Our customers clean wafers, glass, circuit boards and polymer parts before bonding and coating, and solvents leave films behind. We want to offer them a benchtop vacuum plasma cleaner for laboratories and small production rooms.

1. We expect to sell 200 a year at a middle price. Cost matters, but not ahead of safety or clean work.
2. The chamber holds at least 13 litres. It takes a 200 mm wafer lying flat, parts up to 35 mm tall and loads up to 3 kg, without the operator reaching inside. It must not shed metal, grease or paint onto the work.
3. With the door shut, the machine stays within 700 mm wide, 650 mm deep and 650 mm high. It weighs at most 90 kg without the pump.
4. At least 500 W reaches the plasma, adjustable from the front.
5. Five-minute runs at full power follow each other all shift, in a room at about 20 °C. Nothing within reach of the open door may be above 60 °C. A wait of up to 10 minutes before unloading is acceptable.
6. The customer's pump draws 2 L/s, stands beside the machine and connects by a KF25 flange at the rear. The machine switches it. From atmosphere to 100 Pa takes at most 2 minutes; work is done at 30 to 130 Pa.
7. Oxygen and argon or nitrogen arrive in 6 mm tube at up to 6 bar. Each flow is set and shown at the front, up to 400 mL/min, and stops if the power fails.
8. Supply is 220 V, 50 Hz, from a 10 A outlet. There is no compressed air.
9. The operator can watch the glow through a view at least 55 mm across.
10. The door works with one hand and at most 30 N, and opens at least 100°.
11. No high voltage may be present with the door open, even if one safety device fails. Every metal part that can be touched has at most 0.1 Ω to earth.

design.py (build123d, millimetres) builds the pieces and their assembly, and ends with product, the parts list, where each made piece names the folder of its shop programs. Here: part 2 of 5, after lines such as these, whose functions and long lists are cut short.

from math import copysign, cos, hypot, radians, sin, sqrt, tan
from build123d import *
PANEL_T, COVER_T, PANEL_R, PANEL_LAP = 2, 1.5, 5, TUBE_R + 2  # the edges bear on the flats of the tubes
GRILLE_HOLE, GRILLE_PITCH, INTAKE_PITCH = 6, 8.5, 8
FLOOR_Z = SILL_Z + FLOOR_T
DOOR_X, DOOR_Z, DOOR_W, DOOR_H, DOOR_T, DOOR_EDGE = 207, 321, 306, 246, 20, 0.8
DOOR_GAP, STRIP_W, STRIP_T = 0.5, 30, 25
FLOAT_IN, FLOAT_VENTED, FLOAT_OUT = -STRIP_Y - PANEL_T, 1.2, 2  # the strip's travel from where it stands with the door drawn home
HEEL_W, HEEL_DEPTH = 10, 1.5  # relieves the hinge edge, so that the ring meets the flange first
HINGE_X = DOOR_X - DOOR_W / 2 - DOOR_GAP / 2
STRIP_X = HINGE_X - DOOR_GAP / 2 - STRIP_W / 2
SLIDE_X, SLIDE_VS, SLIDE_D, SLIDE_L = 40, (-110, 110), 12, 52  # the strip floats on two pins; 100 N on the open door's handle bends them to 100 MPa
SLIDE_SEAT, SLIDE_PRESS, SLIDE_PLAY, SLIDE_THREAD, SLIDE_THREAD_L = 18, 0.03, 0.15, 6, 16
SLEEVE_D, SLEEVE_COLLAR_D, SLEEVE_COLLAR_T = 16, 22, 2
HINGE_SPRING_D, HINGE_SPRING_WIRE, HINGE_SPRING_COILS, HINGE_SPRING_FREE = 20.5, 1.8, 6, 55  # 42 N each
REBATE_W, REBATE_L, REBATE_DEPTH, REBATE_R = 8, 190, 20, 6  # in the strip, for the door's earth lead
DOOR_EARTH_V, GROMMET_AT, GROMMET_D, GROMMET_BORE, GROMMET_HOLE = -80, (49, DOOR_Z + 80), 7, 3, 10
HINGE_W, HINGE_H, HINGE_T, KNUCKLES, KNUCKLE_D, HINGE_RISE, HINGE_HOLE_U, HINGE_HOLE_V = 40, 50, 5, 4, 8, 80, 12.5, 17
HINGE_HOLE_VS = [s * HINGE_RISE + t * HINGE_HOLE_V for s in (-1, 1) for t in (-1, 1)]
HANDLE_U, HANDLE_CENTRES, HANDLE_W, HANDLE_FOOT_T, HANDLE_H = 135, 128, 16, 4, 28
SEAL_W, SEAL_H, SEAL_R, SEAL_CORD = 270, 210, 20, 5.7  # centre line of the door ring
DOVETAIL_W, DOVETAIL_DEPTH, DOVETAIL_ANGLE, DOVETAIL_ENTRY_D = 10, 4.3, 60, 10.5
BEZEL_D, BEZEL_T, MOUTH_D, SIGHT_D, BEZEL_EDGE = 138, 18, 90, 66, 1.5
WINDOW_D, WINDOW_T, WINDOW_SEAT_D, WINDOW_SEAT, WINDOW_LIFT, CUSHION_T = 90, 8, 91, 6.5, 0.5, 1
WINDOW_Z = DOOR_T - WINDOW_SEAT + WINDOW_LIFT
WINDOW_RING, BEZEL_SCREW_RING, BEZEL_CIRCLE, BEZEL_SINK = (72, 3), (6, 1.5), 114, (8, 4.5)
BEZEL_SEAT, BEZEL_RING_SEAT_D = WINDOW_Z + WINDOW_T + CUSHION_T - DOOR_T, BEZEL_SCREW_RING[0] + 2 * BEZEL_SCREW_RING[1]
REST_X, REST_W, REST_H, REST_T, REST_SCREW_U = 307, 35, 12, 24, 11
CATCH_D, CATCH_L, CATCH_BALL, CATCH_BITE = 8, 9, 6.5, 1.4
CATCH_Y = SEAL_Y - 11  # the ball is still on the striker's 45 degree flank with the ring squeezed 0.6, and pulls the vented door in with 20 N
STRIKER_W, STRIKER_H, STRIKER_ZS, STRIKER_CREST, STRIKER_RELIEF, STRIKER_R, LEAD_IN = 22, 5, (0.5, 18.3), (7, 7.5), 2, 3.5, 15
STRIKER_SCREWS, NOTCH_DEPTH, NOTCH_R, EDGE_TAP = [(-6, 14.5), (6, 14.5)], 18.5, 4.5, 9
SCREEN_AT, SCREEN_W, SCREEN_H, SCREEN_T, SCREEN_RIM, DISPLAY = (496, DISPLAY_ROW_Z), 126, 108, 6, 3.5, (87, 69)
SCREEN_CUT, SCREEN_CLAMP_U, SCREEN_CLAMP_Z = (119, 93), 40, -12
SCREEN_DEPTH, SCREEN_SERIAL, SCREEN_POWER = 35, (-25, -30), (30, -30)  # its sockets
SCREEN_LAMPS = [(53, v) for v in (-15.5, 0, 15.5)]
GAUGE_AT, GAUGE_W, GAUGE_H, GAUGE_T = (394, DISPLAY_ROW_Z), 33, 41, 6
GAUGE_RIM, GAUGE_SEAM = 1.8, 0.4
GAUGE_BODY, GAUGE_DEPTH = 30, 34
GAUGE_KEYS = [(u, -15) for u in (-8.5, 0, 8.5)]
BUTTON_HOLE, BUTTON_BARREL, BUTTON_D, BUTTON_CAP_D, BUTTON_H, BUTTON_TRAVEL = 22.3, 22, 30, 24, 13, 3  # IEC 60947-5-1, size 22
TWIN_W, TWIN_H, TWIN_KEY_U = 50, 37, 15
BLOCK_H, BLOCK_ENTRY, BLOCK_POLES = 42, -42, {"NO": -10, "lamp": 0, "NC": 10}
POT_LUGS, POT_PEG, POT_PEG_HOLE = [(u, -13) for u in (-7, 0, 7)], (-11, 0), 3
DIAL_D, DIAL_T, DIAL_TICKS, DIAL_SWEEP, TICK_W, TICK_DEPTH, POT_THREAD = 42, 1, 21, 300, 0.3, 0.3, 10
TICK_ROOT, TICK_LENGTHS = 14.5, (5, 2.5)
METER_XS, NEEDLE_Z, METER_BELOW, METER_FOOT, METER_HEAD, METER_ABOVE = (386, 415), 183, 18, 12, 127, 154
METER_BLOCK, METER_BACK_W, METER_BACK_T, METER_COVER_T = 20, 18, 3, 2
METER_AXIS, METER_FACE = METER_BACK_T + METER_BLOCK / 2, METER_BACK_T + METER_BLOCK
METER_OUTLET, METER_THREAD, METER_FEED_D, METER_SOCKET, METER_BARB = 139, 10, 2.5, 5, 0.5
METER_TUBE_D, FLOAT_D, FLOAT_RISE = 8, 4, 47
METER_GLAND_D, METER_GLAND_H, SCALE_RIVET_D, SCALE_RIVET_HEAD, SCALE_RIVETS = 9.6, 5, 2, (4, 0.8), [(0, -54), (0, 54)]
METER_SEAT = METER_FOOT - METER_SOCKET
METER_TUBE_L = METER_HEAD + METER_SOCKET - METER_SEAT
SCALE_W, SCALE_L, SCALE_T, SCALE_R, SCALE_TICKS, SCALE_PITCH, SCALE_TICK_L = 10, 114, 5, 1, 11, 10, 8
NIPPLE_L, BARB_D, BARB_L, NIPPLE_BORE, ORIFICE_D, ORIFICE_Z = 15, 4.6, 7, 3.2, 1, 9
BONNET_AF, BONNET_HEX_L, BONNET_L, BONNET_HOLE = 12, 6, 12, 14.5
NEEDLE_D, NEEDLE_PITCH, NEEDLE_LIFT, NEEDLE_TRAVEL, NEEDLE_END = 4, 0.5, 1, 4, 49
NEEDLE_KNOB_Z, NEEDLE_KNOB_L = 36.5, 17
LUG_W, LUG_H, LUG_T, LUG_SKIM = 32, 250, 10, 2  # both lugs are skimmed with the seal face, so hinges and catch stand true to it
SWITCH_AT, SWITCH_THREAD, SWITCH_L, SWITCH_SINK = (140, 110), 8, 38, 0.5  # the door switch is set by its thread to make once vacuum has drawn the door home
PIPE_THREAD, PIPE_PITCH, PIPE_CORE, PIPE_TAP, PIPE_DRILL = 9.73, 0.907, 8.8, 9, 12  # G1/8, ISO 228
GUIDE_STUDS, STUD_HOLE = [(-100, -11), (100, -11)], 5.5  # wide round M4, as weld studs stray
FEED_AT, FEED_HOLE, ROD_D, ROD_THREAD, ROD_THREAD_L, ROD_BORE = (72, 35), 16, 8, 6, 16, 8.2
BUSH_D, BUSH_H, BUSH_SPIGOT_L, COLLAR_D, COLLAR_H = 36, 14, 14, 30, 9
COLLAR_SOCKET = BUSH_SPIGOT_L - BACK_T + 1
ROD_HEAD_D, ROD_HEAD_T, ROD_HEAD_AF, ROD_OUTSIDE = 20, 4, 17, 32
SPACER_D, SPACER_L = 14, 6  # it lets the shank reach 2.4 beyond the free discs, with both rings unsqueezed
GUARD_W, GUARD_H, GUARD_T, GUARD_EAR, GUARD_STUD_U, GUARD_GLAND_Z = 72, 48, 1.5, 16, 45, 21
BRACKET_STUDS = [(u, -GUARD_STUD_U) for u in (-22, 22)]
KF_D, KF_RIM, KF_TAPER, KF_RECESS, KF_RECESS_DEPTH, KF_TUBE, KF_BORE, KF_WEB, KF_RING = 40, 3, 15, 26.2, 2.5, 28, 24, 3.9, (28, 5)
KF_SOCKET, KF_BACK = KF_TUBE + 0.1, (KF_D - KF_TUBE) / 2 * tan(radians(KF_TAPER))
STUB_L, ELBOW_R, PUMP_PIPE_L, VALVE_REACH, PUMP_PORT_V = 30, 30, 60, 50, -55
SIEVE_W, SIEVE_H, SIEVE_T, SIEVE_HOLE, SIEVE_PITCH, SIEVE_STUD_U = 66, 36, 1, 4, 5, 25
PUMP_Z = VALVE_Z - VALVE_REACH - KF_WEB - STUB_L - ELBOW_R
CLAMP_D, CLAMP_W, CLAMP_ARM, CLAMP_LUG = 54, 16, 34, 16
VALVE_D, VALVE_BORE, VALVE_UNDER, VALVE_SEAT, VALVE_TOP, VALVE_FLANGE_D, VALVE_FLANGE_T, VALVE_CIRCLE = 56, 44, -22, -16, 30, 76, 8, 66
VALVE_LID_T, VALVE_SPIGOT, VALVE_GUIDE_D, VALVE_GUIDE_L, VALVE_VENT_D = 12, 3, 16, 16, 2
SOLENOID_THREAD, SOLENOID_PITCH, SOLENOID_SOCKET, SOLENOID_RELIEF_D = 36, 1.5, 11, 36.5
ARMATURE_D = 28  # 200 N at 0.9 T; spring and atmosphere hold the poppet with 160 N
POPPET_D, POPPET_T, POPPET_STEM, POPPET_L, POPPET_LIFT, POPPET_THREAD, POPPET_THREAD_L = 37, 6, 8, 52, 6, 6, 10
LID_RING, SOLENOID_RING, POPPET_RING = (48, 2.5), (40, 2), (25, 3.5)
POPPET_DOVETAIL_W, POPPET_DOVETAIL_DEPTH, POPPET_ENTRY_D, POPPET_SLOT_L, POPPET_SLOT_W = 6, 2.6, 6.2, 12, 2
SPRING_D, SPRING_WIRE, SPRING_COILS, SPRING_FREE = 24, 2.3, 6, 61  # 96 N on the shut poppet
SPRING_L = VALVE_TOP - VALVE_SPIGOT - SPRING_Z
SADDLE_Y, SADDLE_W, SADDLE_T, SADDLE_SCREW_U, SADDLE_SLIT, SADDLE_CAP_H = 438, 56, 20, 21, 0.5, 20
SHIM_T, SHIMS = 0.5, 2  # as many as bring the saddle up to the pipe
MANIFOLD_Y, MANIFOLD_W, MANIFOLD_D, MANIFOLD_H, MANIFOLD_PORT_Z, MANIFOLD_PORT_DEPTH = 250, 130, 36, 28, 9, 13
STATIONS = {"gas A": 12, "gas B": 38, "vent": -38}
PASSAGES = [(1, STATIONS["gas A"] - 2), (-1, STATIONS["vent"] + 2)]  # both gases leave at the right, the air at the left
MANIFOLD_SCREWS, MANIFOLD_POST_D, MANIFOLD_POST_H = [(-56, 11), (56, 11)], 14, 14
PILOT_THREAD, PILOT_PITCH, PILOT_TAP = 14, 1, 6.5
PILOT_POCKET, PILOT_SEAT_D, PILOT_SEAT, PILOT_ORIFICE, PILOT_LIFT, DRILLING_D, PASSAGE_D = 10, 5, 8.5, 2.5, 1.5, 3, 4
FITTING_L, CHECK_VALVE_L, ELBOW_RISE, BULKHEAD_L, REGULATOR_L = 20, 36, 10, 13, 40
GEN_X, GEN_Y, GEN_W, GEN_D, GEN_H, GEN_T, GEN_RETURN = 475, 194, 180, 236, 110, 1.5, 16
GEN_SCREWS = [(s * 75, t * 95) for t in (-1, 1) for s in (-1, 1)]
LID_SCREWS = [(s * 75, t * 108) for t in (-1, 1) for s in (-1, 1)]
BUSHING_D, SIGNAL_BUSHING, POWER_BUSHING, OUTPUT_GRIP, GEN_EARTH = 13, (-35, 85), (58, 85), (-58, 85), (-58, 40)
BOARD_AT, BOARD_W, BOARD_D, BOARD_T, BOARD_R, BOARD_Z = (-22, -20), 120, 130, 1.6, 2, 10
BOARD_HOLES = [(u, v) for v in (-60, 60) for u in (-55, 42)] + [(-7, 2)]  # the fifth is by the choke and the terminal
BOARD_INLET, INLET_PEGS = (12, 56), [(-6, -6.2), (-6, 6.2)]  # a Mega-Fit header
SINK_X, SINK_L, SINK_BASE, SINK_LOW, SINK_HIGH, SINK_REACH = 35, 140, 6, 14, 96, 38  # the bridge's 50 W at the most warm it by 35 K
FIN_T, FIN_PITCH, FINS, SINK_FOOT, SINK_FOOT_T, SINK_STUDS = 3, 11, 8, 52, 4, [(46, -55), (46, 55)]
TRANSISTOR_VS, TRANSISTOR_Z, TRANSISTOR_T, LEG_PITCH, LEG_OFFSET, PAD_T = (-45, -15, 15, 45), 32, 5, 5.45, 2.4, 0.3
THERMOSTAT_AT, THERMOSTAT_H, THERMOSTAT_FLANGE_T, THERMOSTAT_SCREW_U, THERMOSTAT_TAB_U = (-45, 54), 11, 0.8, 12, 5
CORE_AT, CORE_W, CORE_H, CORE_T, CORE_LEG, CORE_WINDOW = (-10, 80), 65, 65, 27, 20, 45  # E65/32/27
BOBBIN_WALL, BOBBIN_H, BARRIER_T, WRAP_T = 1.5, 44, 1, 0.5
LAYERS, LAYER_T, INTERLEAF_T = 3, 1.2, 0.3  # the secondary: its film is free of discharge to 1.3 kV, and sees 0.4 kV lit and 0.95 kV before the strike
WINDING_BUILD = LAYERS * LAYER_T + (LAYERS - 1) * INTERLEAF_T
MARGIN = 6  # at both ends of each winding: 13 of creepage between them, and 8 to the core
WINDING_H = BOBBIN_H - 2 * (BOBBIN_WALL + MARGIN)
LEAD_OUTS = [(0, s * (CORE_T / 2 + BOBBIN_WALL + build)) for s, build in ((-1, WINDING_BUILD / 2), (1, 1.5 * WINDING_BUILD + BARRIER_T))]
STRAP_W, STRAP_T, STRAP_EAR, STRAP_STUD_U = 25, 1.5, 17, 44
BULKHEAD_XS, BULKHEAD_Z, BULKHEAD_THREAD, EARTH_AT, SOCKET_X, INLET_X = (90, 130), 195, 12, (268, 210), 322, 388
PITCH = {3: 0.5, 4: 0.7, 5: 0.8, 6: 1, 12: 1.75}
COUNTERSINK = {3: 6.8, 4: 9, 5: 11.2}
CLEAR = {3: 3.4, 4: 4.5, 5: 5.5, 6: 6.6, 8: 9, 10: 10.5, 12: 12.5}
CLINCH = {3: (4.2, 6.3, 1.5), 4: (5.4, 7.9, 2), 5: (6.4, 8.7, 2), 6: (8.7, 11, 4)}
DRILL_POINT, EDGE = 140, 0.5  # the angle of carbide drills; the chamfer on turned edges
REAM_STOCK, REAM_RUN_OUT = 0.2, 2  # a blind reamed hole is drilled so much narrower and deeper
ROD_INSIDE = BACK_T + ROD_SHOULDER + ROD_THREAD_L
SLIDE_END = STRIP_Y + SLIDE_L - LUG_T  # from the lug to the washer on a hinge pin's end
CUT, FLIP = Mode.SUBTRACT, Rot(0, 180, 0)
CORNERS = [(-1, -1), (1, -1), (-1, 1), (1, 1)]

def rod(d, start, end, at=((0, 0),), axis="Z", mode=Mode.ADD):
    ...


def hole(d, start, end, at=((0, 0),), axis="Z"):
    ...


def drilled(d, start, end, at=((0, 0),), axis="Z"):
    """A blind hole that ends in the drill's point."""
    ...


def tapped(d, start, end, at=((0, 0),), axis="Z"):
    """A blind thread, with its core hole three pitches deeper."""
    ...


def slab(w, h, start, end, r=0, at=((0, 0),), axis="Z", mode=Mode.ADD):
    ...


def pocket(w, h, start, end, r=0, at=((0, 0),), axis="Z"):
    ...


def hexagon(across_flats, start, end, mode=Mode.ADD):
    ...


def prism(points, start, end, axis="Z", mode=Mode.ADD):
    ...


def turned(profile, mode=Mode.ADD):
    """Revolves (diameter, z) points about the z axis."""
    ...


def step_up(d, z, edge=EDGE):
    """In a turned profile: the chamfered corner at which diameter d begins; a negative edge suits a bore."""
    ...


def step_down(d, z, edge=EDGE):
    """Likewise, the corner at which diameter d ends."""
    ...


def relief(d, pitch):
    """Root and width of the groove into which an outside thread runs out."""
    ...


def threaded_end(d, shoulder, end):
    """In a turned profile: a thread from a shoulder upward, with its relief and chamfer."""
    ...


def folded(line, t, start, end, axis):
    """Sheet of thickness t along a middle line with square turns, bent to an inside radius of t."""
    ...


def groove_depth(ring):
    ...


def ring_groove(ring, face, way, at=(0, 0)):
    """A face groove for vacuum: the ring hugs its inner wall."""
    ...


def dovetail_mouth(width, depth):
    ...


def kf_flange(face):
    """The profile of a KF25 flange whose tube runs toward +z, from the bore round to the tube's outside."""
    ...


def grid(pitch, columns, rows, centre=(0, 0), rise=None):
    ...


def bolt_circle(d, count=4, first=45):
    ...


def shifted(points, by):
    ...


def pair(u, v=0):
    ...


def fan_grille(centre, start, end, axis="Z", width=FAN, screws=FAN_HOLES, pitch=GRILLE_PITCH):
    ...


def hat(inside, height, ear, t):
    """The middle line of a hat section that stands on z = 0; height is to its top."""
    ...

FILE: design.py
def make_feedthrough_collar():
    with BuildPart() as part:
        rod(COLLAR_D, 0, COLLAR_H)
        chamfer(part.edges().filter_by(GeomType.CIRCLE), EDGE)
        hole(FEED_HOLE, 0, COLLAR_SOCKET)
        Hole(ROD_BORE / 2)
    return part.part


def make_feedthrough_rod():
    (root, width), shoulder, head = relief(ROD_THREAD, PITCH[ROD_THREAD]), ROD_THREAD_L - ROD_INSIDE, BUSH_H + ROD_HEAD_T
    with BuildPart() as part:
        turned([(0, -ROD_INSIDE), *step_up(ROD_THREAD, -ROD_INSIDE, 0.7), (ROD_THREAD, shoulder - width), (root, shoulder - width), (root, shoulder),
                *step_up(ROD_D, shoulder, 0.2), (ROD_D, BUSH_H), (ROD_HEAD_D, BUSH_H), *step_down(ROD_HEAD_D, head), *threaded_end(ROD_THREAD, head, ROD_OUTSIDE), (0, ROD_OUTSIDE)])
        pocket(ROD_HEAD_D, ROD_HEAD_D, BUSH_H, head, at=pair((ROD_HEAD_AF + ROD_HEAD_D) / 2))
    return part.part


def disc_spring(d, bore, t, height):
    with BuildPart() as part:
        turned([(d, 0), (d, t), (bore, height), (bore, height - t)])
    return part.part


def make_rod_spacer():
    with BuildPart() as part:
        turned([(ROD_BORE, 0), *step_up(SPACER_D, 0), *step_down(SPACER_D, SPACER_L), (ROD_BORE, SPACER_L)])
    return part.part


def make_terminal_guard():
    """Its fourth wall is the gland bracket, so it comes off and leaves the cable in place."""
    side, flat, top = (GUARD_W - GUARD_T) / 2, GUARD_W / 2 - 2 * GUARD_T, GUARD_H - GUARD_T / 2
    with BuildPart() as part:
        folded(hat(GUARD_W - 2 * GUARD_T, GUARD_H, GUARD_EAR, GUARD_T), GUARD_T, -flat, flat, "Y")
        folded([(-GUARD_W / 2, top), (side, top), (side, 1)], GUARD_T, -flat, flat, "X")
        hole(STUD_HOLE, 0, GUARD_T, pair(GUARD_STUD_U))
    return part.part


def make_gland_bracket():
    side, flat = (GUARD_W - GUARD_T) / 2, GUARD_W / 2 - 2 * GUARD_T
    with BuildPart() as part:
        folded([(-side - GUARD_EAR, GUARD_T / 2), (-side, GUARD_T / 2), (-side, GUARD_H - GUARD_T - 1)], GUARD_T, -flat, flat, "X")
        hole(STUD_HOLE, 0, GUARD_T, BRACKET_STUDS)
        hole(CLEAR[12], -GUARD_W, 0, [(0, GUARD_GLAND_Z)], "Y")
    return part.part


# Door: z = 0 is its sealing face, z points to the user


def seal_path():
    return Wire.make_rect(SEAL_W - 2 * SEAL_R, SEAL_H - 2 * SEAL_R).offset_2d(SEAL_R)


def make_door():
    mouth, notch = dovetail_mouth(DOVETAIL_W, DOVETAIL_DEPTH), STRIKER_H - DOOR_H / 2
    with BuildPart() as dovetail:
        for side, mode in ((1, Mode.ADD), (-1, CUT)):
            with BuildSketch():
                RectangleRounded(SEAL_W + side * mouth, SEAL_H + side * mouth, SEAL_R + side * mouth / 2)
            extrude(amount=DOVETAIL_DEPTH, taper=side * (DOVETAIL_ANGLE - 90), mode=mode)
    with BuildPart() as part:
        slab(DOOR_W, DOOR_H, 0, DOOR_T)
        chamfer(part.edges().group_by(Axis.Z)[-1], DOOR_EDGE)
        add(dovetail.part, mode=CUT)
        hole(DOVETAIL_ENTRY_D, 0, DOVETAIL_DEPTH, [(0, -SEAL_H / 2)])
        hole(SIGHT_D, 0, DOOR_T)
        hole(WINDOW_SEAT_D, DOOR_T - WINDOW_SEAT, DOOR_T)
        ring_groove(WINDOW_RING, WINDOW_Z, -1)
        hole(CLEAR[4], 0, DOOR_T, bolt_circle(BEZEL_CIRCLE))
        hole(BEZEL_SINK[0], 0, BEZEL_SINK[1], bolt_circle(BEZEL_CIRCLE))
        tapped(4, DOOR_T, DOOR_T - 9, [(HINGE_X + HINGE_HOLE_U - DOOR_X, v) for v in HINGE_HOLE_VS])
        tapped(5, DOOR_T, DOOR_T - 9.5, [(HANDLE_U, s * HANDLE_CENTRES / 2) for s in (-1, 1)])
        pocket(2 * HEEL_W, DOOR_H, 0, HEEL_DEPTH, at=[(-DOOR_W / 2, 0)])
        pocket(STRIKER_W + 2 * NOTCH_R, 4 * STRIKER_H, 0, NOTCH_DEPTH, NOTCH_R, [(REST_X - DOOR_X, -DOOR_H / 2 - STRIKER_H)])
        tapped(3, notch, notch + EDGE_TAP, shifted(STRIKER_SCREWS, (REST_X - DOOR_X, 0)), "Y")
        tapped(4, -DOOR_W / 2, EDGE_TAP - DOOR_W / 2, [(DOOR_EARTH_V, DOOR_T / 2)], "X")
    return part.part


def make_striker():
    """y = 0 is the door's lower edge. The ball rides up the lead-in, over the crest, and presses on the flank behind it."""
    (nose, tail), (rise, fall) = STRIKER_ZS, STRIKER_CREST
    with BuildPart() as part:
        with BuildSketch(Plane.YZ) as profile:
            Polygon(((rise - nose) * tan(radians(LEAD_IN)), nose), (STRIKER_H, nose), (STRIKER_H, tail), (STRIKER_RELIEF, tail),
                    (STRIKER_RELIEF, fall + STRIKER_RELIEF), (0, fall), (0, rise), align=None)
            fillet(profile.vertices().sort_by_distance((STRIKER_RELIEF, fall + STRIKER_RELIEF))[0], STRIKER_R)
        extrude(amount=STRIKER_W / 2, both=True)
        with Locations(Plane.XZ.offset(-STRIKER_RELIEF)), Locations(*STRIKER_SCREWS):
            CounterSinkHole(CLEAR[3] / 2, COUNTERSINK[3] / 2, counter_sink_angle=90)
    return part.part


def make_door_seal():
    path = seal_path()
    with BuildPart() as part:
        with BuildSketch(Plane(path @ 0, z_dir=path % 0)):
            Circle(SEAL_CORD / 2)
        sweep(path=path)
    return part.part


def make_window():
    with BuildPart() as part:
        rod(WINDOW_D, 0, WINDOW_T)
    return part.part


def make_window_cushion():
    with BuildPart() as part:
        rod(WINDOW_D, 0, CUSHION_T)
        hole(SIGHT_D + 2, 0, CUSHION_T)
    return part.part


def make_viewport_bezel():
    throat = BEZEL_T - (MOUTH_D - SIGHT_D) / 2
    with BuildPart() as part:
        turned([(WINDOW_SEAT_D, 0), (BEZEL_D, 0), (BEZEL_D, BEZEL_T - BEZEL_EDGE), (BEZEL_D - 2 * BEZEL_EDGE, BEZEL_T), (MOUTH_D, BEZEL_T),
                (SIGHT_D, throat), (SIGHT_D, BEZEL_SEAT), (WINDOW_SEAT_D, BEZEL_SEAT)])
        tapped(4, 0, 11, bolt_circle(BEZEL_CIRCLE))
        hole(BEZEL_RING_SEAT_D, 0, groove_depth(BEZEL_SCREW_RING), bolt_circle(BEZEL_CIRCLE))
    return part.part


def make_hinge_strip():
    seats = [(SLIDE_X - STRIP_X, v) for v in SLIDE_VS]
    with BuildPart() as part:
        slab(STRIP_W, DOOR_H, 0, STRIP_T)
        chamfer(part.edges().group_by(Axis.Z)[-1], DOOR_EDGE)
        tapped(4, STRIP_T, STRIP_T - 9, [(HINGE_X - HINGE_HOLE_U - STRIP_X, v) for v in HINGE_HOLE_VS])
        hole(SLIDE_D, 0, SLIDE_SEAT, seats)
        drilled(SLIDE_D - REAM_STOCK, SLIDE_SEAT, SLIDE_SEAT + REAM_RUN_OUT, seats)
        pocket(2 * REBATE_W, REBATE_L, 0, REBATE_DEPTH, REBATE_R, [(STRIP_W / 2, 0)])
    return part.part


def make_lead_grommet():
    with BuildPart() as part:
        rod(GROMMET_D, -LUG_T - PANEL_T, 0)
        rod(GROMMET_D + 3, 0, 2)
        Hole(GROMMET_BORE / 2)
    return part.part


def make_hinge_sleeve():
    """Guides the sprung hinge strip: the vented door lies on its ring, and the pump draws it home without straining the hinges."""
    spigot, low, high = SLEEVE_D + 0.05, EDGE - LUG_T, SLIDE_END - FLOAT_OUT
    with BuildPart() as part:
        turned([(SLIDE_D, low), *step_up(spigot, low), (spigot, 0), (SLEEVE_COLLAR_D, 0), (SLEEVE_COLLAR_D, SLEEVE_COLLAR_T),
                (SLEEVE_D, SLEEVE_COLLAR_T), *step_down(SLEEVE_D, high), (SLIDE_D, high)])
    return part.part


def coil_spring(d, wire, length):
    with BuildPart() as part:
        rod(d, 0, length)  # the room that its coils take
        Hole(d / 2 - wire)
    return part.part


def make_hinge_spring():
    return coil_spring(HINGE_SPRING_D, HINGE_SPRING_WIRE, SLIDE_END - SLEEVE_COLLAR_T)


def make_hinge_pin():
    """Pressed into the strip as far as z = 0, it carries the door; the screw in its end holds only the spring."""
    seat, shank = SLIDE_D + SLIDE_PRESS, SLIDE_D - SLIDE_PLAY
    with BuildPart() as part:
        turned([(0, -SLIDE_SEAT), *step_up(seat, -SLIDE_SEAT), (seat, 0), (shank, EDGE), *step_down(shank, SLIDE_L), (0, SLIDE_L)])
        tapped(SLIDE_THREAD, SLIDE_L, SLIDE_L - SLIDE_THREAD_L)
    return part.part


def make_door_rest():
    with BuildPart() as part:
        slab(REST_W, REST_H, 0, REST_T)
        chamfer(part.edges().group_by(Axis.Z)[-1], DOOR_EDGE)
        tapped(4, 0, 10, pair(REST_SCREW_U))
        hole(CATCH_D, REST_H / 2 - CATCH_L, REST_H, [(0, -CATCH_Y - PANEL_T)], "Y")
    return part.part


def make_catch_body():
    with BuildPart() as part:
        rod(CATCH_D + 0.08, -CATCH_L, 0)
        hole(CATCH_BALL + 0.1, -CATCH_BALL - 0.2, 0)
    return part.part


def ball(d):
    with BuildPart() as part:
        Sphere(d / 2)
    return part.part


def hinge_leaf(side):
    """One leaf of the butt hinge, with every other knuckle; the pin lies along y at z = HINGE_T."""
    pitch = HINGE_H / KNUCKLES
    knuckles = [(v - pitch / 2 + 0.02, v + pitch / 2 - 0.02) for _, v in grid(pitch, 1, KNUCKLES)[side > 0::2]]
    with BuildPart() as part:
        slab(HINGE_W, HINGE_H, 0, HINGE_T, 2.5)
        chamfer(part.edges().group_by(Axis.Z)[-1], 1)
        pocket(HINGE_W, HINGE_H, 0, HINGE_T, at=[(side * (DOOR_GAP - HINGE_W) / 2, 0)])
        hole(KNUCKLE_D + 0.4, -HINGE_H, HINGE_H, [(0, HINGE_T)], "Y")
        for start, end in knuckles:
            rod(KNUCKLE_D, start, end, [(0, HINGE_T)], "Y")
            slab(HINGE_T, HINGE_T - 1, start, end, at=[(side * (HINGE_T + DOOR_GAP) / 2, (HINGE_T - 1) / 2)], axis="Y")
        rod(3.5 if side < 0 else 3.6, -HINGE_H / 2, HINGE_H / 2, [(0, HINGE_T)], "Y", Mode.ADD if side < 0 else CUT)
        with Locations(*[(side * HINGE_HOLE_U, t * HINGE_HOLE_V, HINGE_T) for t in (-1, 1)]):
            CounterSinkHole(CLEAR[4] / 2, COUNTERSINK[4] / 2, counter_sink_angle=90)
    return part.part


def make_fixed_leaf():
    return hinge_leaf(-1)


def make_door_leaf():
    return hinge_leaf(1)


def make_handle():
    with BuildPart() as part:
        with BuildSketch(Plane.YZ) as bow:
            Polygon((-52, 0), (-41, 0), (-32, 19), (32, 19), (41, 0), (52, 0), (39, HANDLE_H), (-39, HANDLE_H), align=None)
            fillet(bow.vertices().filter_by_position(Axis.Y, 10, HANDLE_H + 1), 3)
        extrude(amount=HANDLE_W / 2, both=True)
        with BuildSketch(Plane.XZ) as taper:
            Polygon((-HANDLE_W / 2, 0), (HANDLE_W / 2, 0), (5, HANDLE_H), (-5, HANDLE_H), align=None)
            fillet(taper.vertices().group_by(Axis.Y)[-1], 4)
        extrude(amount=HANDLE_CENTRES / 2, both=True, mode=Mode.INTERSECT)
        with BuildSketch():
            SlotCenterToCenter(HANDLE_CENTRES + 6, HANDLE_W, rotation=90)
            Rectangle(HANDLE_W, 84, mode=CUT)
        extrude(amount=HANDLE_FOOT_T)
        with Locations(*[(0, s * HANDLE_CENTRES / 2, HANDLE_FOOT_T) for s in (-1, 1)]):
            CounterSinkHole(CLEAR[5] / 2, COUNTERSINK[5] / 2, counter_sink_angle=90)
    return part.part


# Pump line and isolation valve


def make_kf_stub():
    with BuildPart() as part:
        turned([*kf_flange(0), (KF_TUBE, STUB_L), (KF_BORE, STUB_L)])
    return part.part


def make_port_sieve():
    """Earthed over the pump port, it keeps the glow and small work out of the pump line."""
    with BuildPart() as part:
        slab(SIEVE_W, SIEVE_H, 0, SIEVE_T, 8)
        hole(SIEVE_HOLE, 0, SIEVE_T, [p for p in grid(SIEVE_PITCH, 5, 5) if hypot(*p) < KF_BORE / 2])
        hole(STUD_HOLE, 0, SIEVE_T, pair(SIEVE_STUD_U))
    return part.part


def make_pump_pipe():
    with BuildPart() as part:
        rod(KF_TUBE, 0, PUMP_PIPE_L)
        hole(KF_BORE, 0, PUMP_PIPE_L)
    return part.part


def make_pump_elbow():
    with BuildPart() as part:
        with BuildSketch(), Locations((0, -ELBOW_R)):
            Circle(KF_TUBE / 2)
            Circle(KF_BORE / 2, mode=CUT)
        revolve(axis=Axis.X, revolution_arc=90)
    return part.part


def make_centring_ring():
    with BuildPart() as part:
        rod(KF_RECESS - 0.2, -KF_WEB / 2 - 2, KF_WEB / 2 + 2)
        rod(KF_RING[0], -KF_WEB / 2, KF_WEB / 2)
        Hole(KF_BORE / 2)
    return part.part


def clamp_jaw(side):
    """Half of a KF25 swing clamp, on that side of y = 0: the hinge is at -x, the bolt at +x."""
    bore, root = KF_TUBE + 3, KF_D + 4.5
    flank = lambda d: KF_WEB / 2 + KF_RIM + (KF_D - d) / 2 * tan(radians(KF_TAPER))
    with BuildPart() as part:
        rod(CLAMP_D, -CLAMP_W / 2, CLAMP_W / 2)
        chamfer(part.edges().filter_by(GeomType.CIRCLE), 2)
        slab(2 * CLAMP_ARM + 10, 2 * CLAMP_LUG, -6, 6, 2, [(1, 0)])
        pocket(2 * CLAMP_D, CLAMP_D, -CLAMP_W, CLAMP_W, at=[(0, side * (1 - CLAMP_D / 2))])
        hole(9, -6, 6, [(-CLAMP_ARM, 0)])
        for start, end in [(-6, -2.6), (2.6, 6)] if side > 0 else [(-2.5, 2.5)]:
            slab(8, 12, start, end, 3.9, [(-CLAMP_ARM, 2 * side)])
        hole(4, -6, 6, [(-CLAMP_ARM, 0)])
        hole(bore, -CLAMP_W, CLAMP_W)
        turned([(bore, -flank(bore)), (root, -flank(root)), (root, flank(root)), (bore, flank(bore))], CUT)
        if side > 0:
            hole(CLEAR[5], 0, CLAMP_LUG, [(CLAMP_ARM, 0)], "Y")
        else:
            rod(5, -2, CLAMP_LUG + 9, [(CLAMP_ARM, 0)], "Y")
    return part.part


def make_valve_body():
    collar = VALVE_TOP - VALVE_FLANGE_T
    with BuildPart() as part:
        turned([*kf_flange(-VALVE_REACH), (KF_TUBE, VALVE_UNDER), *step_up(VALVE_D, VALVE_UNDER), (VALVE_D, collar), (VALVE_FLANGE_D, collar),
                *step_down(VALVE_FLANGE_D, VALVE_TOP), *step_down(VALVE_BORE, VALVE_TOP, -EDGE)[::-1], (VALVE_BORE, VALVE_SEAT), (KF_BORE, VALVE_SEAT)])
        ring_groove(LID_RING, VALVE_TOP, -1)
        hole(KF_SOCKET, -VALVE_D, STUB_L - VALVE_REACH, axis="Y")
        hole(KF_BORE, -VALVE_D, 0, axis="Y")
        hole(4, collar, VALVE_TOP, bolt_circle(VALVE_CIRCLE))
    return part.part


def make_valve_bonnet():
    floor, spigot = VALVE_LID_T - SOLENOID_SOCKET, VALVE_BORE - 0.2
    with BuildPart() as part:
        turned([(0, -VALVE_GUIDE_L), *step_up(VALVE_GUIDE_D, -VALVE_GUIDE_L), (VALVE_GUIDE_D, -VALVE_SPIGOT), *step_up(spigot, -VALVE_SPIGOT), (spigot, 0),
                *step_up(VALVE_FLANGE_D, 0), *step_down(VALVE_FLANGE_D, VALVE_LID_T), (0, VALVE_LID_T)])
        Hole(POPPET_STEM / 2)
        hole(SOLENOID_THREAD, floor, VALVE_LID_T)
        hole(SOLENOID_RELIEF_D, floor, floor + 2 * SOLENOID_PITCH)
        hole(CLEAR[4], 0, VALVE_LID_T, bolt_circle(VALVE_CIRCLE))
        hole(VALVE_VENT_D, -VALVE_SPIGOT, floor, [(VALVE_GUIDE_D / 2 + 1.5, 0)])  # vents the armature's room
        ring_groove(SOLENOID_RING, VALVE_LID_T, -1)
    return part.part


def make_poppet():
    pilot, stem, end = SPRING_D - 2 * SPRING_WIRE - 1, POPPET_STEM - 0.1, POPPET_L + POPPET_THREAD_L
    ring, depth = sum(POPPET_RING), POPPET_DOVETAIL_DEPTH
    mouth = dovetail_mouth(POPPET_DOVETAIL_W, depth)
    with BuildPart() as part:
        turned([(0, 0), *step_up(POPPET_D, 0, 0.3), *step_down(POPPET_D, POPPET_T), (pilot, POPPET_T), *step_down(pilot, POPPET_T + 3), (stem, POPPET_T + 3),
                (stem, POPPET_L), *threaded_end(POPPET_THREAD, POPPET_L, end), (0, end)])
        turned([(ring - mouth, 0), (ring + mouth, 0), (ring + POPPET_DOVETAIL_W, depth), (ring - POPPET_DOVETAIL_W, depth)], CUT)
        hole(POPPET_ENTRY_D, 0, depth, [(ring / 2, 0)])
        with BuildSketch():
            SlotOverall(POPPET_SLOT_L, POPPET_SLOT_W)  # a screwdriver holds it here while the armature is tightened
        extrude(amount=POPPET_SLOT_W, mode=CUT)
    return part.part


def make_poppet_spring():
    return coil_spring(SPRING_D, SPRING_WIRE, SPRING_L)


def make_valve_solenoid():
    with BuildPart() as part:
        rod(66, 8, 78)
        fillet(part.edges().filter_by(GeomType.CIRCLE), 3)
        hexagon(50, 0, 8)
        rod(SOLENOID_THREAD, -7, 0)
        slab(28, 28, 78, 92, 3)
        hole(ARMATURE_D + 0.2, -7, 40)
    return part.part


def make_valve_armature():
    with BuildPart() as part:
        rod(ARMATURE_D, 0, 40)
        hole(6, 0, 13)
    return part.part


def saddle_half(start, end):
    with BuildPart() as part:
        slab(SADDLE_W, SADDLE_T, start, end)
        hole(KF_TUBE, -SADDLE_T, SADDLE_T, axis="Y")
        hole(CLEAR[5], start, end, pair(SADDLE_SCREW_U))
    return part.part


def make_pipe_saddle():
    return saddle_half(FLOOR_Z + SHIMS * SHIM_T - PUMP_Z, -SADDLE_SLIT)


def make_saddle_cap():
    return saddle_half(SADDLE_SLIT, SADDLE_CAP_H)


def make_saddle_shim():
    with BuildPart() as part:
        slab(SADDLE_W, SADDLE_T, 0, SHIM_T, 2)
        hole(CLEAR[5], 0, SHIM_T, pair(SADDLE_SCREW_U))
    return part.part


# Gas manifold


def make_gas_manifold():
    seats = [(u, 0) for u in STATIONS.values()]
    inlets = [(u, MANIFOLD_PORT_Z) for u in STATIONS.values()]
    face, floor = -MANIFOLD_D / 2, MANIFOLD_H - PILOT_POCKET
    with BuildPart() as part:
        slab(MANIFOLD_W, MANIFOLD_D, 0, MANIFOLD_H)
        hole(PILOT_THREAD - PILOT_PITCH, floor, MANIFOLD_H, seats)
        hole(PILOT_THREAD, MANIFOLD_H - PILOT_TAP, MANIFOLD_H, seats)
        rod(PILOT_SEAT_D, floor, MANIFOLD_H - PILOT_SEAT, seats)
        drilled(PILOT_ORIFICE, MANIFOLD_H, MANIFOLD_PORT_Z, seats)
        drilled(PIPE_CORE, face, face + MANIFOLD_PORT_DEPTH, inlets, "Y")
        hole(PIPE_THREAD, face, face + PIPE_TAP, inlets, "Y")
        drilled(DRILLING_D, floor, MANIFOLD_PORT_Z, shifted(seats, (0, -4.8)))
        for side, reach in PASSAGES:
            end, outlet = side * MANIFOLD_W / 2, [(0, MANIFOLD_PORT_Z)]
            hole(PASSAGE_D, end, reach, outlet, "X")
            drilled(PIPE_CORE, end, end - side * MANIFOLD_PORT_DEPTH, outlet, "X")
            hole(PIPE_THREAD, end, end - side * PIPE_TAP, outlet, "X")
        hole(CLEAR[5], 0, MANIFOLD_H, MANIFOLD_SCREWS)
    return part.part


def make_pilot_coil():
    with BuildPart() as part:
        rod(PILOT_THREAD, -5, 0)
        hexagon(17, 0, 5)
        slab(22, 26, 5, 35, 3)
        slab(16, 6, 12, 28, at=[(0, 16)])
        hexagon(12, 35, 40)
        hole(8.2, -5, 24 - PILOT_SEAT + PILOT_LIFT)
    return part.part


def make_pilot_plunger():
    with BuildPart() as part:
        rod(8, 0, 24)
    return part.part


def make_hose_fitting():
    with BuildPart() as part:
        rod(PIPE_THREAD, -7, 0)
        hexagon(13, 0, 6)
        rod(10, 6, 9)
        hexagon(12, 9, FITTING_L)
        Hole(2)
    return part.part


def make_check_valve():
    """It opens at 1 bar: the metering glass before it stays at the pressure that its scale is for, and the gases can't mix backward."""
    with BuildPart() as part:
        rod(PIPE_THREAD, -7, 0)
        hexagon(14, 0, CHECK_VALVE_L - 14)
        rod(10, 0, CHECK_VALVE_L)
        hexagon(12, CHECK_VALVE_L - 11, CHECK_VALVE_L)
        Hole(2)
    return part.part


def make_hose_elbow():
    """Its hose leaves toward +x."""
    mouth = [(0, ELBOW_RISE)]
    with BuildPart() as part:
        rod(PIPE_THREAD, -7, 0)
        hexagon(13, 0, 3.5)
        slab(10, 10, 3.5, ELBOW_RISE + 5, 2)
        rod(9, 0, 9, mouth, "X")
        with BuildSketch(Plane.YZ.offset(9)), Locations(*mouth):
            RegularPolygon(6, 6, major_radius=False)
        extrude(amount=FITTING_L - 9)
        hole(4.5, -7, ELBOW_RISE + 2.5)
        hole(4, 0, FITTING_L, mouth, "X")
    return part.part


def make_vent_filter():
    with BuildPart() as part:
        rod(PIPE_THREAD, -7, 0)
        hexagon(13, 0, 5)
        turned([(0, 5), (11, 5), (8, 22), (0, 22)])
        hole(5, -7, 20)
        hole(1.5, -6, 6, grid(4, 1, 3, (0, 13)), "X")
    return part.part


def make_gas_bulkhead():
    with BuildPart() as part:
        rod(PIPE_THREAD, -BULKHEAD_L - 7, 0)
        rod(BULKHEAD_THREAD, -BULKHEAD_L, 0)
        rod(10, 0, 10)
        hexagon(17, 0, 5)
        hexagon(12, 9, FITTING_L)
        Hole(2)
        hole(6, 8, FITTING_L)
    return part.part


def make_gas_regulator():
    """It gives the needle 0.5 bar, whatever the supply's pressure."""
    with BuildPart() as part:
        hexagon(17, 0, REGULATOR_L)
        Hole(2)
        hole(PIPE_THREAD, 0, PIPE_TAP)
        hole(PIPE_THREAD, REGULATOR_L - PIPE_TAP, REGULATOR_L)
    return part.part

# Flow meters: z = 0 lies on the front panel, y is up from the needle


def make_meter_body():
    axis, ports = [(0, METER_AXIS)], [(0, 0), (0, METER_OUTLET)]
    rivets, scale_face = shifted(SCALE_RIVETS, (0, (METER_FOOT + METER_HEAD) / 2)), METER_BACK_T + SCALE_T
    with BuildPart() as part:
        slab(METER_BACK_W, METER_BELOW + METER_ABOVE, 0, METER_BACK_T, at=[(0, (METER_ABOVE - METER_BELOW) / 2)])
        for start, end in ((-METER_BELOW, METER_FOOT), (METER_HEAD, METER_ABOVE)):
            slab(METER_BLOCK, METER_BLOCK, start, end, at=axis, axis="Y")
        rod(METER_GLAND_D, METER_FOOT, METER_FOOT + METER_GLAND_H, axis, "Y")
        rod(SCALE_RIVET_D, METER_BACK_T, scale_face, rivets)
        rod(SCALE_RIVET_HEAD[0], scale_face, scale_face + SCALE_RIVET_HEAD[1], rivets)
        rod(METER_THREAD, -NIPPLE_L, 0, ports)
        rod(BARB_D, -NIPPLE_L - BARB_L, -NIPPLE_L, ports)
        hexagon(BONNET_AF, METER_FACE, METER_FACE + BONNET_HEX_L)
        rod(METER_THREAD, METER_FACE, METER_FACE + BONNET_L)
        hole(METER_TUBE_D, METER_SEAT, METER_SEAT + METER_TUBE_L, axis, "Y")
        hole(METER_FEED_D, 0, METER_OUTLET, axis, "Y")
        for port, depth in zip(ports, (ORIFICE_Z - 2, METER_AXIS + 2)):
            hole(NIPPLE_BORE, -NIPPLE_L - BARB_L, depth, [port])
        Hole(ORIFICE_D / 2)
        hole(2 * NEEDLE_D, ORIFICE_Z, METER_AXIS + 2)
        hole(NEEDLE_D, ORIFICE_Z, METER_FACE)
        hole(NEEDLE_D + 0.1, METER_FACE, METER_FACE + BONNET_L)  # without its gland ring
    return part.part


def make_meter_cover():
    """A clear channel whose barbs snap behind the two blocks."""
    inside, barb, front = METER_BLOCK / 2 + 0.1, METER_BLOCK / 2 - METER_BARB, METER_FACE + METER_COVER_T
    half = [(inside, METER_FACE), (inside, METER_BACK_T), (barb, METER_BACK_T), (inside + METER_BARB, 0), (inside + METER_COVER_T, 0), (inside + METER_COVER_T, front)]
    with BuildPart() as part:
        prism([*half, *[(-x, z) for x, z in half[::-1]]], -METER_BELOW, METER_ABOVE, "Y")
        Hole(BONNET_HOLE / 2)
    return part.part


def make_meter_scale():
    with BuildPart() as part:
        slab(SCALE_W, SCALE_L, 0, SCALE_T, SCALE_R)
        pocket(SCALE_TICK_L, TICK_W, SCALE_T - TICK_DEPTH, SCALE_T, at=grid(SCALE_PITCH, 1, SCALE_TICKS))  # 50 mL/min each
        hole(SCALE_RIVET_D, 0, SCALE_T, SCALE_RIVETS)
    return part.part


def make_meter_tube():
    with BuildPart() as part:
        turned([(FLOAT_D + 0.04, 0), (METER_TUBE_D, 0), (METER_TUBE_D, METER_TUBE_L), (FLOAT_D + 0.3, METER_TUBE_L)])
    return part.part


def make_needle():
    """A slim tip meters the gas, and the cone behind it shuts on the seat."""
    seat = ORIFICE_Z + NEEDLE_LIFT
    with BuildPart() as part:
        turned([(0, seat - NEEDLE_TRAVEL), (ORIFICE_D - 0.4, seat - NEEDLE_TRAVEL), (ORIFICE_D - 0.1, seat - 0.05),
                (NEEDLE_D, seat + (NEEDLE_D - ORIFICE_D) / 2), (NEEDLE_D, NEEDLE_END), (0, NEEDLE_END)])
    return part.part


def make_needle_knob():
    with BuildPart() as part:
        turned([(0, 0), (17, 0), (17, 3), (14, NEEDLE_KNOB_L), (0, NEEDLE_KNOB_L)])
        hole(2, 3, NEEDLE_KNOB_L, bolt_circle(15.4, 12, 15))
        hole(NEEDLE_D + 0.05, 0, NEEDLE_END - NEEDLE_KNOB_Z)
        hole(10, NEEDLE_KNOB_L - 0.5, NEEDLE_KNOB_L)
    return part.part


def make_hose_nut():
    with BuildPart() as part:
        hexagon(12, -14, 0)
        hole(METER_THREAD, -8, 0)
        Hole(3.1)
    return part.part


# Instruments: z = 0 lies on the front panel


def disc(d, t):
    with BuildPart() as part:
        rod(d, 0, t)
    return part.part


def tile(w, h, t, r=0):
    with BuildPart() as part:
        slab(w, h, 0, t, r)
    return part.part


def make_touch_screen():
    w, h = (size - 1 for size in SCREEN_CUT)
    with BuildPart() as part:
        slab(SCREEN_W, SCREEN_H, 0, SCREEN_T, 3)
        chamfer(part.edges().group_by(Axis.Z)[-1], 1.5)
        pocket(SCREEN_W - 2 * SCREEN_RIM, SCREEN_H - 2 * SCREEN_RIM, SCREEN_T - 0.5, SCREEN_T, 1.5)
        pocket(*DISPLAY, SCREEN_T - 1.5, SCREEN_T)
        hole(3, SCREEN_T - 1, SCREEN_T, SCREEN_LAMPS)
        slab(w, h, -32, 0, 2)
        pocket(6, 6, SCREEN_CLAMP_Z - 2, SCREEN_CLAMP_Z + 2, at=[(s * SCREEN_CLAMP_U, t * h / 2) for s, t in CORNERS])
        slab(13, 31, -SCREEN_DEPTH, 0, 1, [SCREEN_SERIAL])
        slab(12, 9, -SCREEN_DEPTH, 0, at=[SCREEN_POWER])
    return part.part


def make_screen_clamp():
    with BuildPart() as part:
        slab(12, 8, -4, 4)
        slab(6, 3, -2, 2, at=[(0, -5.5)])
        Hole(2)
    return part.part


def make_pressure_gauge():
    with BuildPart() as part:
        slab(GAUGE_W, GAUGE_H, 0, GAUGE_T, 1.5)
        chamfer(part.edges().group_by(Axis.Z)[-1], 1)
        with BuildSketch(Plane.XY.offset(GAUGE_T)):  # the seam between its face and its rim
            for inset, mode in ((GAUGE_RIM, Mode.ADD), (GAUGE_RIM + GAUGE_SEAM, CUT)):
                RectangleRounded(GAUGE_W - 2 * inset, GAUGE_H - 2 * inset, 0.5, mode=mode)
        extrude(amount=-1, mode=CUT)
        pocket(24, 25, GAUGE_T - 1, GAUGE_T, at=[(0, 2.5)])
        pocket(7, 5, GAUGE_T - 1, GAUGE_T, 1, GAUGE_KEYS)
        slab(GAUGE_BODY, GAUGE_BODY, -24, 0, 1)
        hexagon(14, -GAUGE_DEPTH, -24)
        hole(PIPE_THREAD, -GAUGE_DEPTH, PIPE_TAP - GAUGE_DEPTH)
    return part.part


def make_gauge_clip():
    with BuildPart() as part:
        slab(GAUGE_BODY + 8, GAUGE_BODY + 8, -10, 0, 2)
        pocket(GAUGE_BODY, GAUGE_BODY, -10, 0, 1)
    return part.part


def make_dial():
    with BuildPart() as part:
        rod(DIAL_D, 0, DIAL_T)
        hole(CLEAR[POT_THREAD], 0, DIAL_T)
        with BuildSketch(Plane.XY.offset(DIAL_T)):
            for count, length in zip((DIAL_TICKS // 2 + 1, DIAL_TICKS), TICK_LENGTHS):
                with PolarLocations(TICK_ROOT + length / 2, count, 90 - DIAL_SWEEP / 2, DIAL_SWEEP, endpoint=True):
                    Rectangle(length, TICK_W)
        extrude(amount=-TICK_DEPTH, mode=CUT)
    return part.part


def make_potentiometer():
    with BuildPart() as part:
        rod(24, -16, -PANEL_T)
        rod(POT_THREAD, -PANEL_T, 6.5)
        slab(3, 8, -8, -7, at=POT_LUGS)
        slab(1, 2.5, -PANEL_T, -0.2, at=[POT_PEG])  # keeps the case from turning
        hole(6.05, -10, 6.5)
    return part.part


def make_power_knob():
    with BuildPart() as part:
        turned([(0, 2), (27, 2), (27, 4), (23, 7), (21, 18), (0, 18)])
        hole(6, 7, 18, bolt_circle(25, 8, 22.5))
        hole(19.5, 2, 6.8)
        hole(6, 2, 16)
        hole(16, 17.5, 18)
        hole(3, -14, 0, [(0, 11)], "Y")
        pocket(1, 5, 4, 18, at=[(0, 12.5)])  # pointer
    return part.part


def button_barrel():
    rod(BUTTON_BARREL, -10, 0)
    rod(20, -18, -10)


def make_button_body():
    with BuildPart() as part:
        rod(BUTTON_D, 0, 4)
        button_barrel()
        hole(10.1, -18, 4)
    return part.part


def make_button_bezel():
    with BuildPart() as part:
        rod(BUTTON_D - 0.5, 4, BUTTON_H)
        fillet(part.edges().group_by(Axis.Z)[-1], 1.5)
        hole(BUTTON_CAP_D + 0.4, 4, BUTTON_H)
    return part.part


def make_button_cap():
    with BuildPart() as part:
        rod(BUTTON_CAP_D, 4 + BUTTON_TRAVEL, BUTTON_H + 0.5)
        fillet(part.edges().group_by(Axis.Z)[-1], 1)
        rod(10, -14, BUTTON_H)
    return part.part


def make_button_nut():
    with BuildPart() as part:
        rod(29, -6, 0)
        hole(3, -6, 0, bolt_circle(30, 8))
        Hole(BUTTON_BARREL / 2)
    return part.part


def make_contact_block():
    with BuildPart() as part:
        slab(30, 36, -22, -11, 3)
        slab(9.5, BLOCK_H, -48, -22, at=[(u, 0) for u in BLOCK_POLES.values()])
        hole(20, -18, -11)
        hole(6, -48, -45, [(u, v) for u in BLOCK_POLES.values() for v in (-14, 14)])
    return part.part


def make_twin_body():
    with BuildPart() as part:
        slab(TWIN_W, TWIN_H, 0, 7, 2)
        button_barrel()
    return part.part


def make_twin_rim():
    with BuildPart() as part:
        slab(TWIN_W, TWIN_H, 7, BUTTON_H, 2)
        pocket(TWIN_W - 2, TWIN_H - 2, 7, BUTTON_H, 1)
    return part.part


def make_door_switch():
    with BuildPart() as part:
        rod(SWITCH_THREAD, 0, 32)
        rod(5, 32, SWITCH_L)
    return part.part


def make_interlock_switch():
    with BuildPart() as part:
        rod(SWITCH_THREAD, 0, SWITCH_L)
        hole(4.1, 0, 12)
    return part.part


def make_interlock_plunger():
    with BuildPart() as part:
        rod(4, 0, 12)
        fillet(part.edges().sort_by(Axis.Z)[0], 1.5)
    return part.part


# Generator

SINK_AT = (SINK_X, BOARD_AT[1])
GEN_STUDS = shifted(SINK_STUDS, SINK_AT) + shifted(pair(STRAP_STUD_U), CORE_AT)


def make_generator_case():
    end, low, high = (GEN_D - GEN_T) / 2, GEN_T / 2, GEN_H - GEN_T / 2
    lip = GEN_D / 2 - GEN_RETURN
    with BuildPart() as part:
        folded([(-lip, high), (-end, high), (-end, low), (end, low), (end, high), (lip, high)], GEN_T, -GEN_W / 2, GEN_W / 2, "X")
        pocket(2 * GEN_T, GEN_D, GEN_H - 3 * GEN_T, GEN_H, at=pair(GEN_W / 2))  # clears the lid's bends
        hole(CLEAR[5], 0, GEN_T, GEN_SCREWS)
        hole(CLINCH[3][0], 0, GEN_T, shifted(BOARD_HOLES, BOARD_AT))
        hole(4, 0, GEN_T, GEN_STUDS)
        hole(CLINCH[4][0], GEN_H - GEN_T, GEN_H, LID_SCREWS)
        hole(BUSHING_D, -GEN_D, 0, [SIGNAL_BUSHING], "Y")
        hole(BUSHING_D, 0, GEN_D, [POWER_BUSHING, OUTPUT_GRIP], "Y")
        hole(4, 0, GEN_D, [GEN_EARTH], "Y")
        hole(GRILLE_HOLE, -GEN_D, 0, grid(GRILLE_PITCH, 17, 7, (0, 43)), "Y")
        fan_grille((0, GEN_H / 2), 0, GEN_D, "Y")
    return part.part


def make_generator_lid():
    side = (GEN_W + GEN_T) / 2 + 0.3
    with BuildPart() as part:
        folded([(-side, 1 - GEN_H), (-side, GEN_T / 2), (side, GEN_T / 2), (side, 1 - GEN_H)], GEN_T, -GEN_D / 2, GEN_D / 2, "Y")
        hole(CLEAR[4], 0, GEN_T, LID_SCREWS)
    return part.part


LEG_U = SINK_X - PAD_T - LEG_OFFSET - BOARD_AT[0]


def make_generator_board():
    with BuildPart() as part:
        slab(BOARD_W, BOARD_D, 0, BOARD_T, BOARD_R)
        hole(3.2, 0, BOARD_T, BOARD_HOLES)
        hole(3, 0, BOARD_T, shifted(INLET_PEGS, BOARD_INLET))
        hole(1.5, 0, BOARD_T, [p for v in TRANSISTOR_VS for p in grid(LEG_PITCH, 1, 3, (LEG_U, v))])
    return part.part


def make_heat_sink():
    with BuildPart() as part:
        with BuildSketch(Plane.XZ):
            with Locations((0, SINK_LOW)):
                Rectangle(SINK_BASE, SINK_HIGH - SINK_LOW, align=Align.MIN)
            with Locations(*[(0, SINK_LOW + k * FIN_PITCH) for k in range(FINS)]):
                Rectangle(SINK_REACH, FIN_T, align=Align.MIN)
            with Locations((SINK_BASE, 0)):
                Rectangle(SINK_FOOT_T, SINK_LOW + FIN_T, align=Align.MIN)
                Rectangle(SINK_FOOT - SINK_BASE, SINK_FOOT_T, align=Align.MIN)
        extrude(amount=SINK_L / 2, both=True)
        hole(CLEAR[4], 0, SINK_FOOT_T, SINK_STUDS)
        hole(3, 0, SINK_BASE, [(v, TRANSISTOR_Z) for v in TRANSISTOR_VS] + shifted(pair(THERMOSTAT_SCREW_U), THERMOSTAT_AT), "X")
    return part.part


def make_transistor():
    """TO-247: its back lies on z = 0 and its screw at the origin."""
    with BuildPart() as part:
        slab(16, 21, 0, TRANSISTOR_T, at=[(0, -4.5)])
        slab(1.2, 11, LEG_OFFSET - 0.3, LEG_OFFSET + 0.3, at=grid(LEG_PITCH, 3, 1, (0, -20.5)))
        Hole(1.8)
    return part.part


def make_thermal_pad():
    with BuildPart() as part:
        slab(20, 24, 0, PAD_T, at=[(0, -4.5)])
        Hole(1.6)
    return part.part


def make_thermostat():
    with BuildPart() as part:
        slab(2 * THERMOSTAT_SCREW_U + 7, 7, 0, THERMOSTAT_FLANGE_T, 3)
        rod(18, 0, THERMOSTAT_FLANGE_T)
        rod(16, 0, THERMOSTAT_H)
        slab(0.8, 4.8, THERMOSTAT_H, THERMOSTAT_H + 7, at=pair(THERMOSTAT_TAB_U))
        hole(CLEAR[3], 0, THERMOSTAT_FLANGE_T, pair(THERMOSTAT_SCREW_U))
    return part.part


def make_core_half():
    with BuildPart() as part:
        slab(CORE_W, CORE_T, 0, CORE_H / 2)
        pocket((CORE_WINDOW - CORE_LEG) / 2, CORE_T, 0, CORE_WINDOW / 2, at=pair((CORE_WINDOW + CORE_LEG) / 4))
    return part.part


def round_leg(build, start, end, mode=Mode.ADD):
    """The room within so many millimetres of the core's middle leg."""
    slab(CORE_LEG + 2 * build, CORE_T + 2 * build, start, end, build, mode=mode)


def make_bobbin():
    with BuildPart() as part:
        round_leg(BOBBIN_WALL, -BOBBIN_H / 2, BOBBIN_H / 2)
        for s in (-1, 1):
            round_leg(12, s * BOBBIN_H / 2, s * (BOBBIN_H / 2 - BOBBIN_WALL))
        round_leg(0.1, -BOBBIN_H, BOBBIN_H, CUT)
        pocket(12, WINDING_BUILD + 0.4, BOBBIN_H / 2 - BOBBIN_WALL, BOBBIN_H / 2, 2, LEAD_OUTS)
    return part.part


def coil_layer(inside, build, height=WINDING_H):
    with BuildPart() as part:
        round_leg(inside + build, -height / 2, height / 2)
        round_leg(inside, -height / 2, height / 2, CUT)
    return part.part


def make_primary_winding():
    return coil_layer(BOBBIN_WALL, WINDING_BUILD)  # 4 turns of litz, 48 V, up to 35 A


def make_secondary_winding():
    """64 turns, 770 V, up to 2.2 A. Film parts the layers; the wire climbs past it at either end in turn."""
    insides = [BOBBIN_WALL + WINDING_BUILD + BARRIER_T + k * (LAYER_T + INTERLEAF_T) for k in range(LAYERS)]
    layers = [coil_layer(inside, LAYER_T) for inside in insides]
    with BuildPart() as part:
        add(layers)
        for inside, s in zip(insides[1:], (-1, 1)):
            slab(INTERLEAF_T, 4 * LAYER_T, s * WINDING_H / 2, s * (WINDING_H / 2 - LAYER_T), at=[((CORE_LEG - INTERLEAF_T) / 2 + inside, 0)])
    return part.part


def make_winding_barrier():
    """The film between the windings, and between the secondary's layers, runs from cheek to cheek; margin tape fills up beside them, but for the sleeved lead-outs."""
    layers, windings = coil_layer(BOBBIN_WALL, 2 * WINDING_BUILD + BARRIER_T, WINDING_H + 2 * MARGIN), [make_primary_winding(), make_secondary_winding()]
    with BuildPart() as part:
        add(layers)
        add(windings, mode=CUT)
        pocket(12, WINDING_BUILD, 0, BOBBIN_H / 2, at=LEAD_OUTS)
    return part.part


def make_winding_wrap():
    return coil_layer(BOBBIN_WALL + 2 * WINDING_BUILD + BARRIER_T, WRAP_T, WINDING_H + 2 * MARGIN)


def make_core_strap():
    with BuildPart() as part:
        folded(hat(CORE_W + 2 * STRAP_T, CORE_H + STRAP_T, STRAP_EAR, STRAP_T), STRAP_T, -STRAP_W / 2, STRAP_W / 2, "Y")
        hole(CLEAR[4], 0, STRAP_T, pair(STRAP_STUD_U))
    return part.part
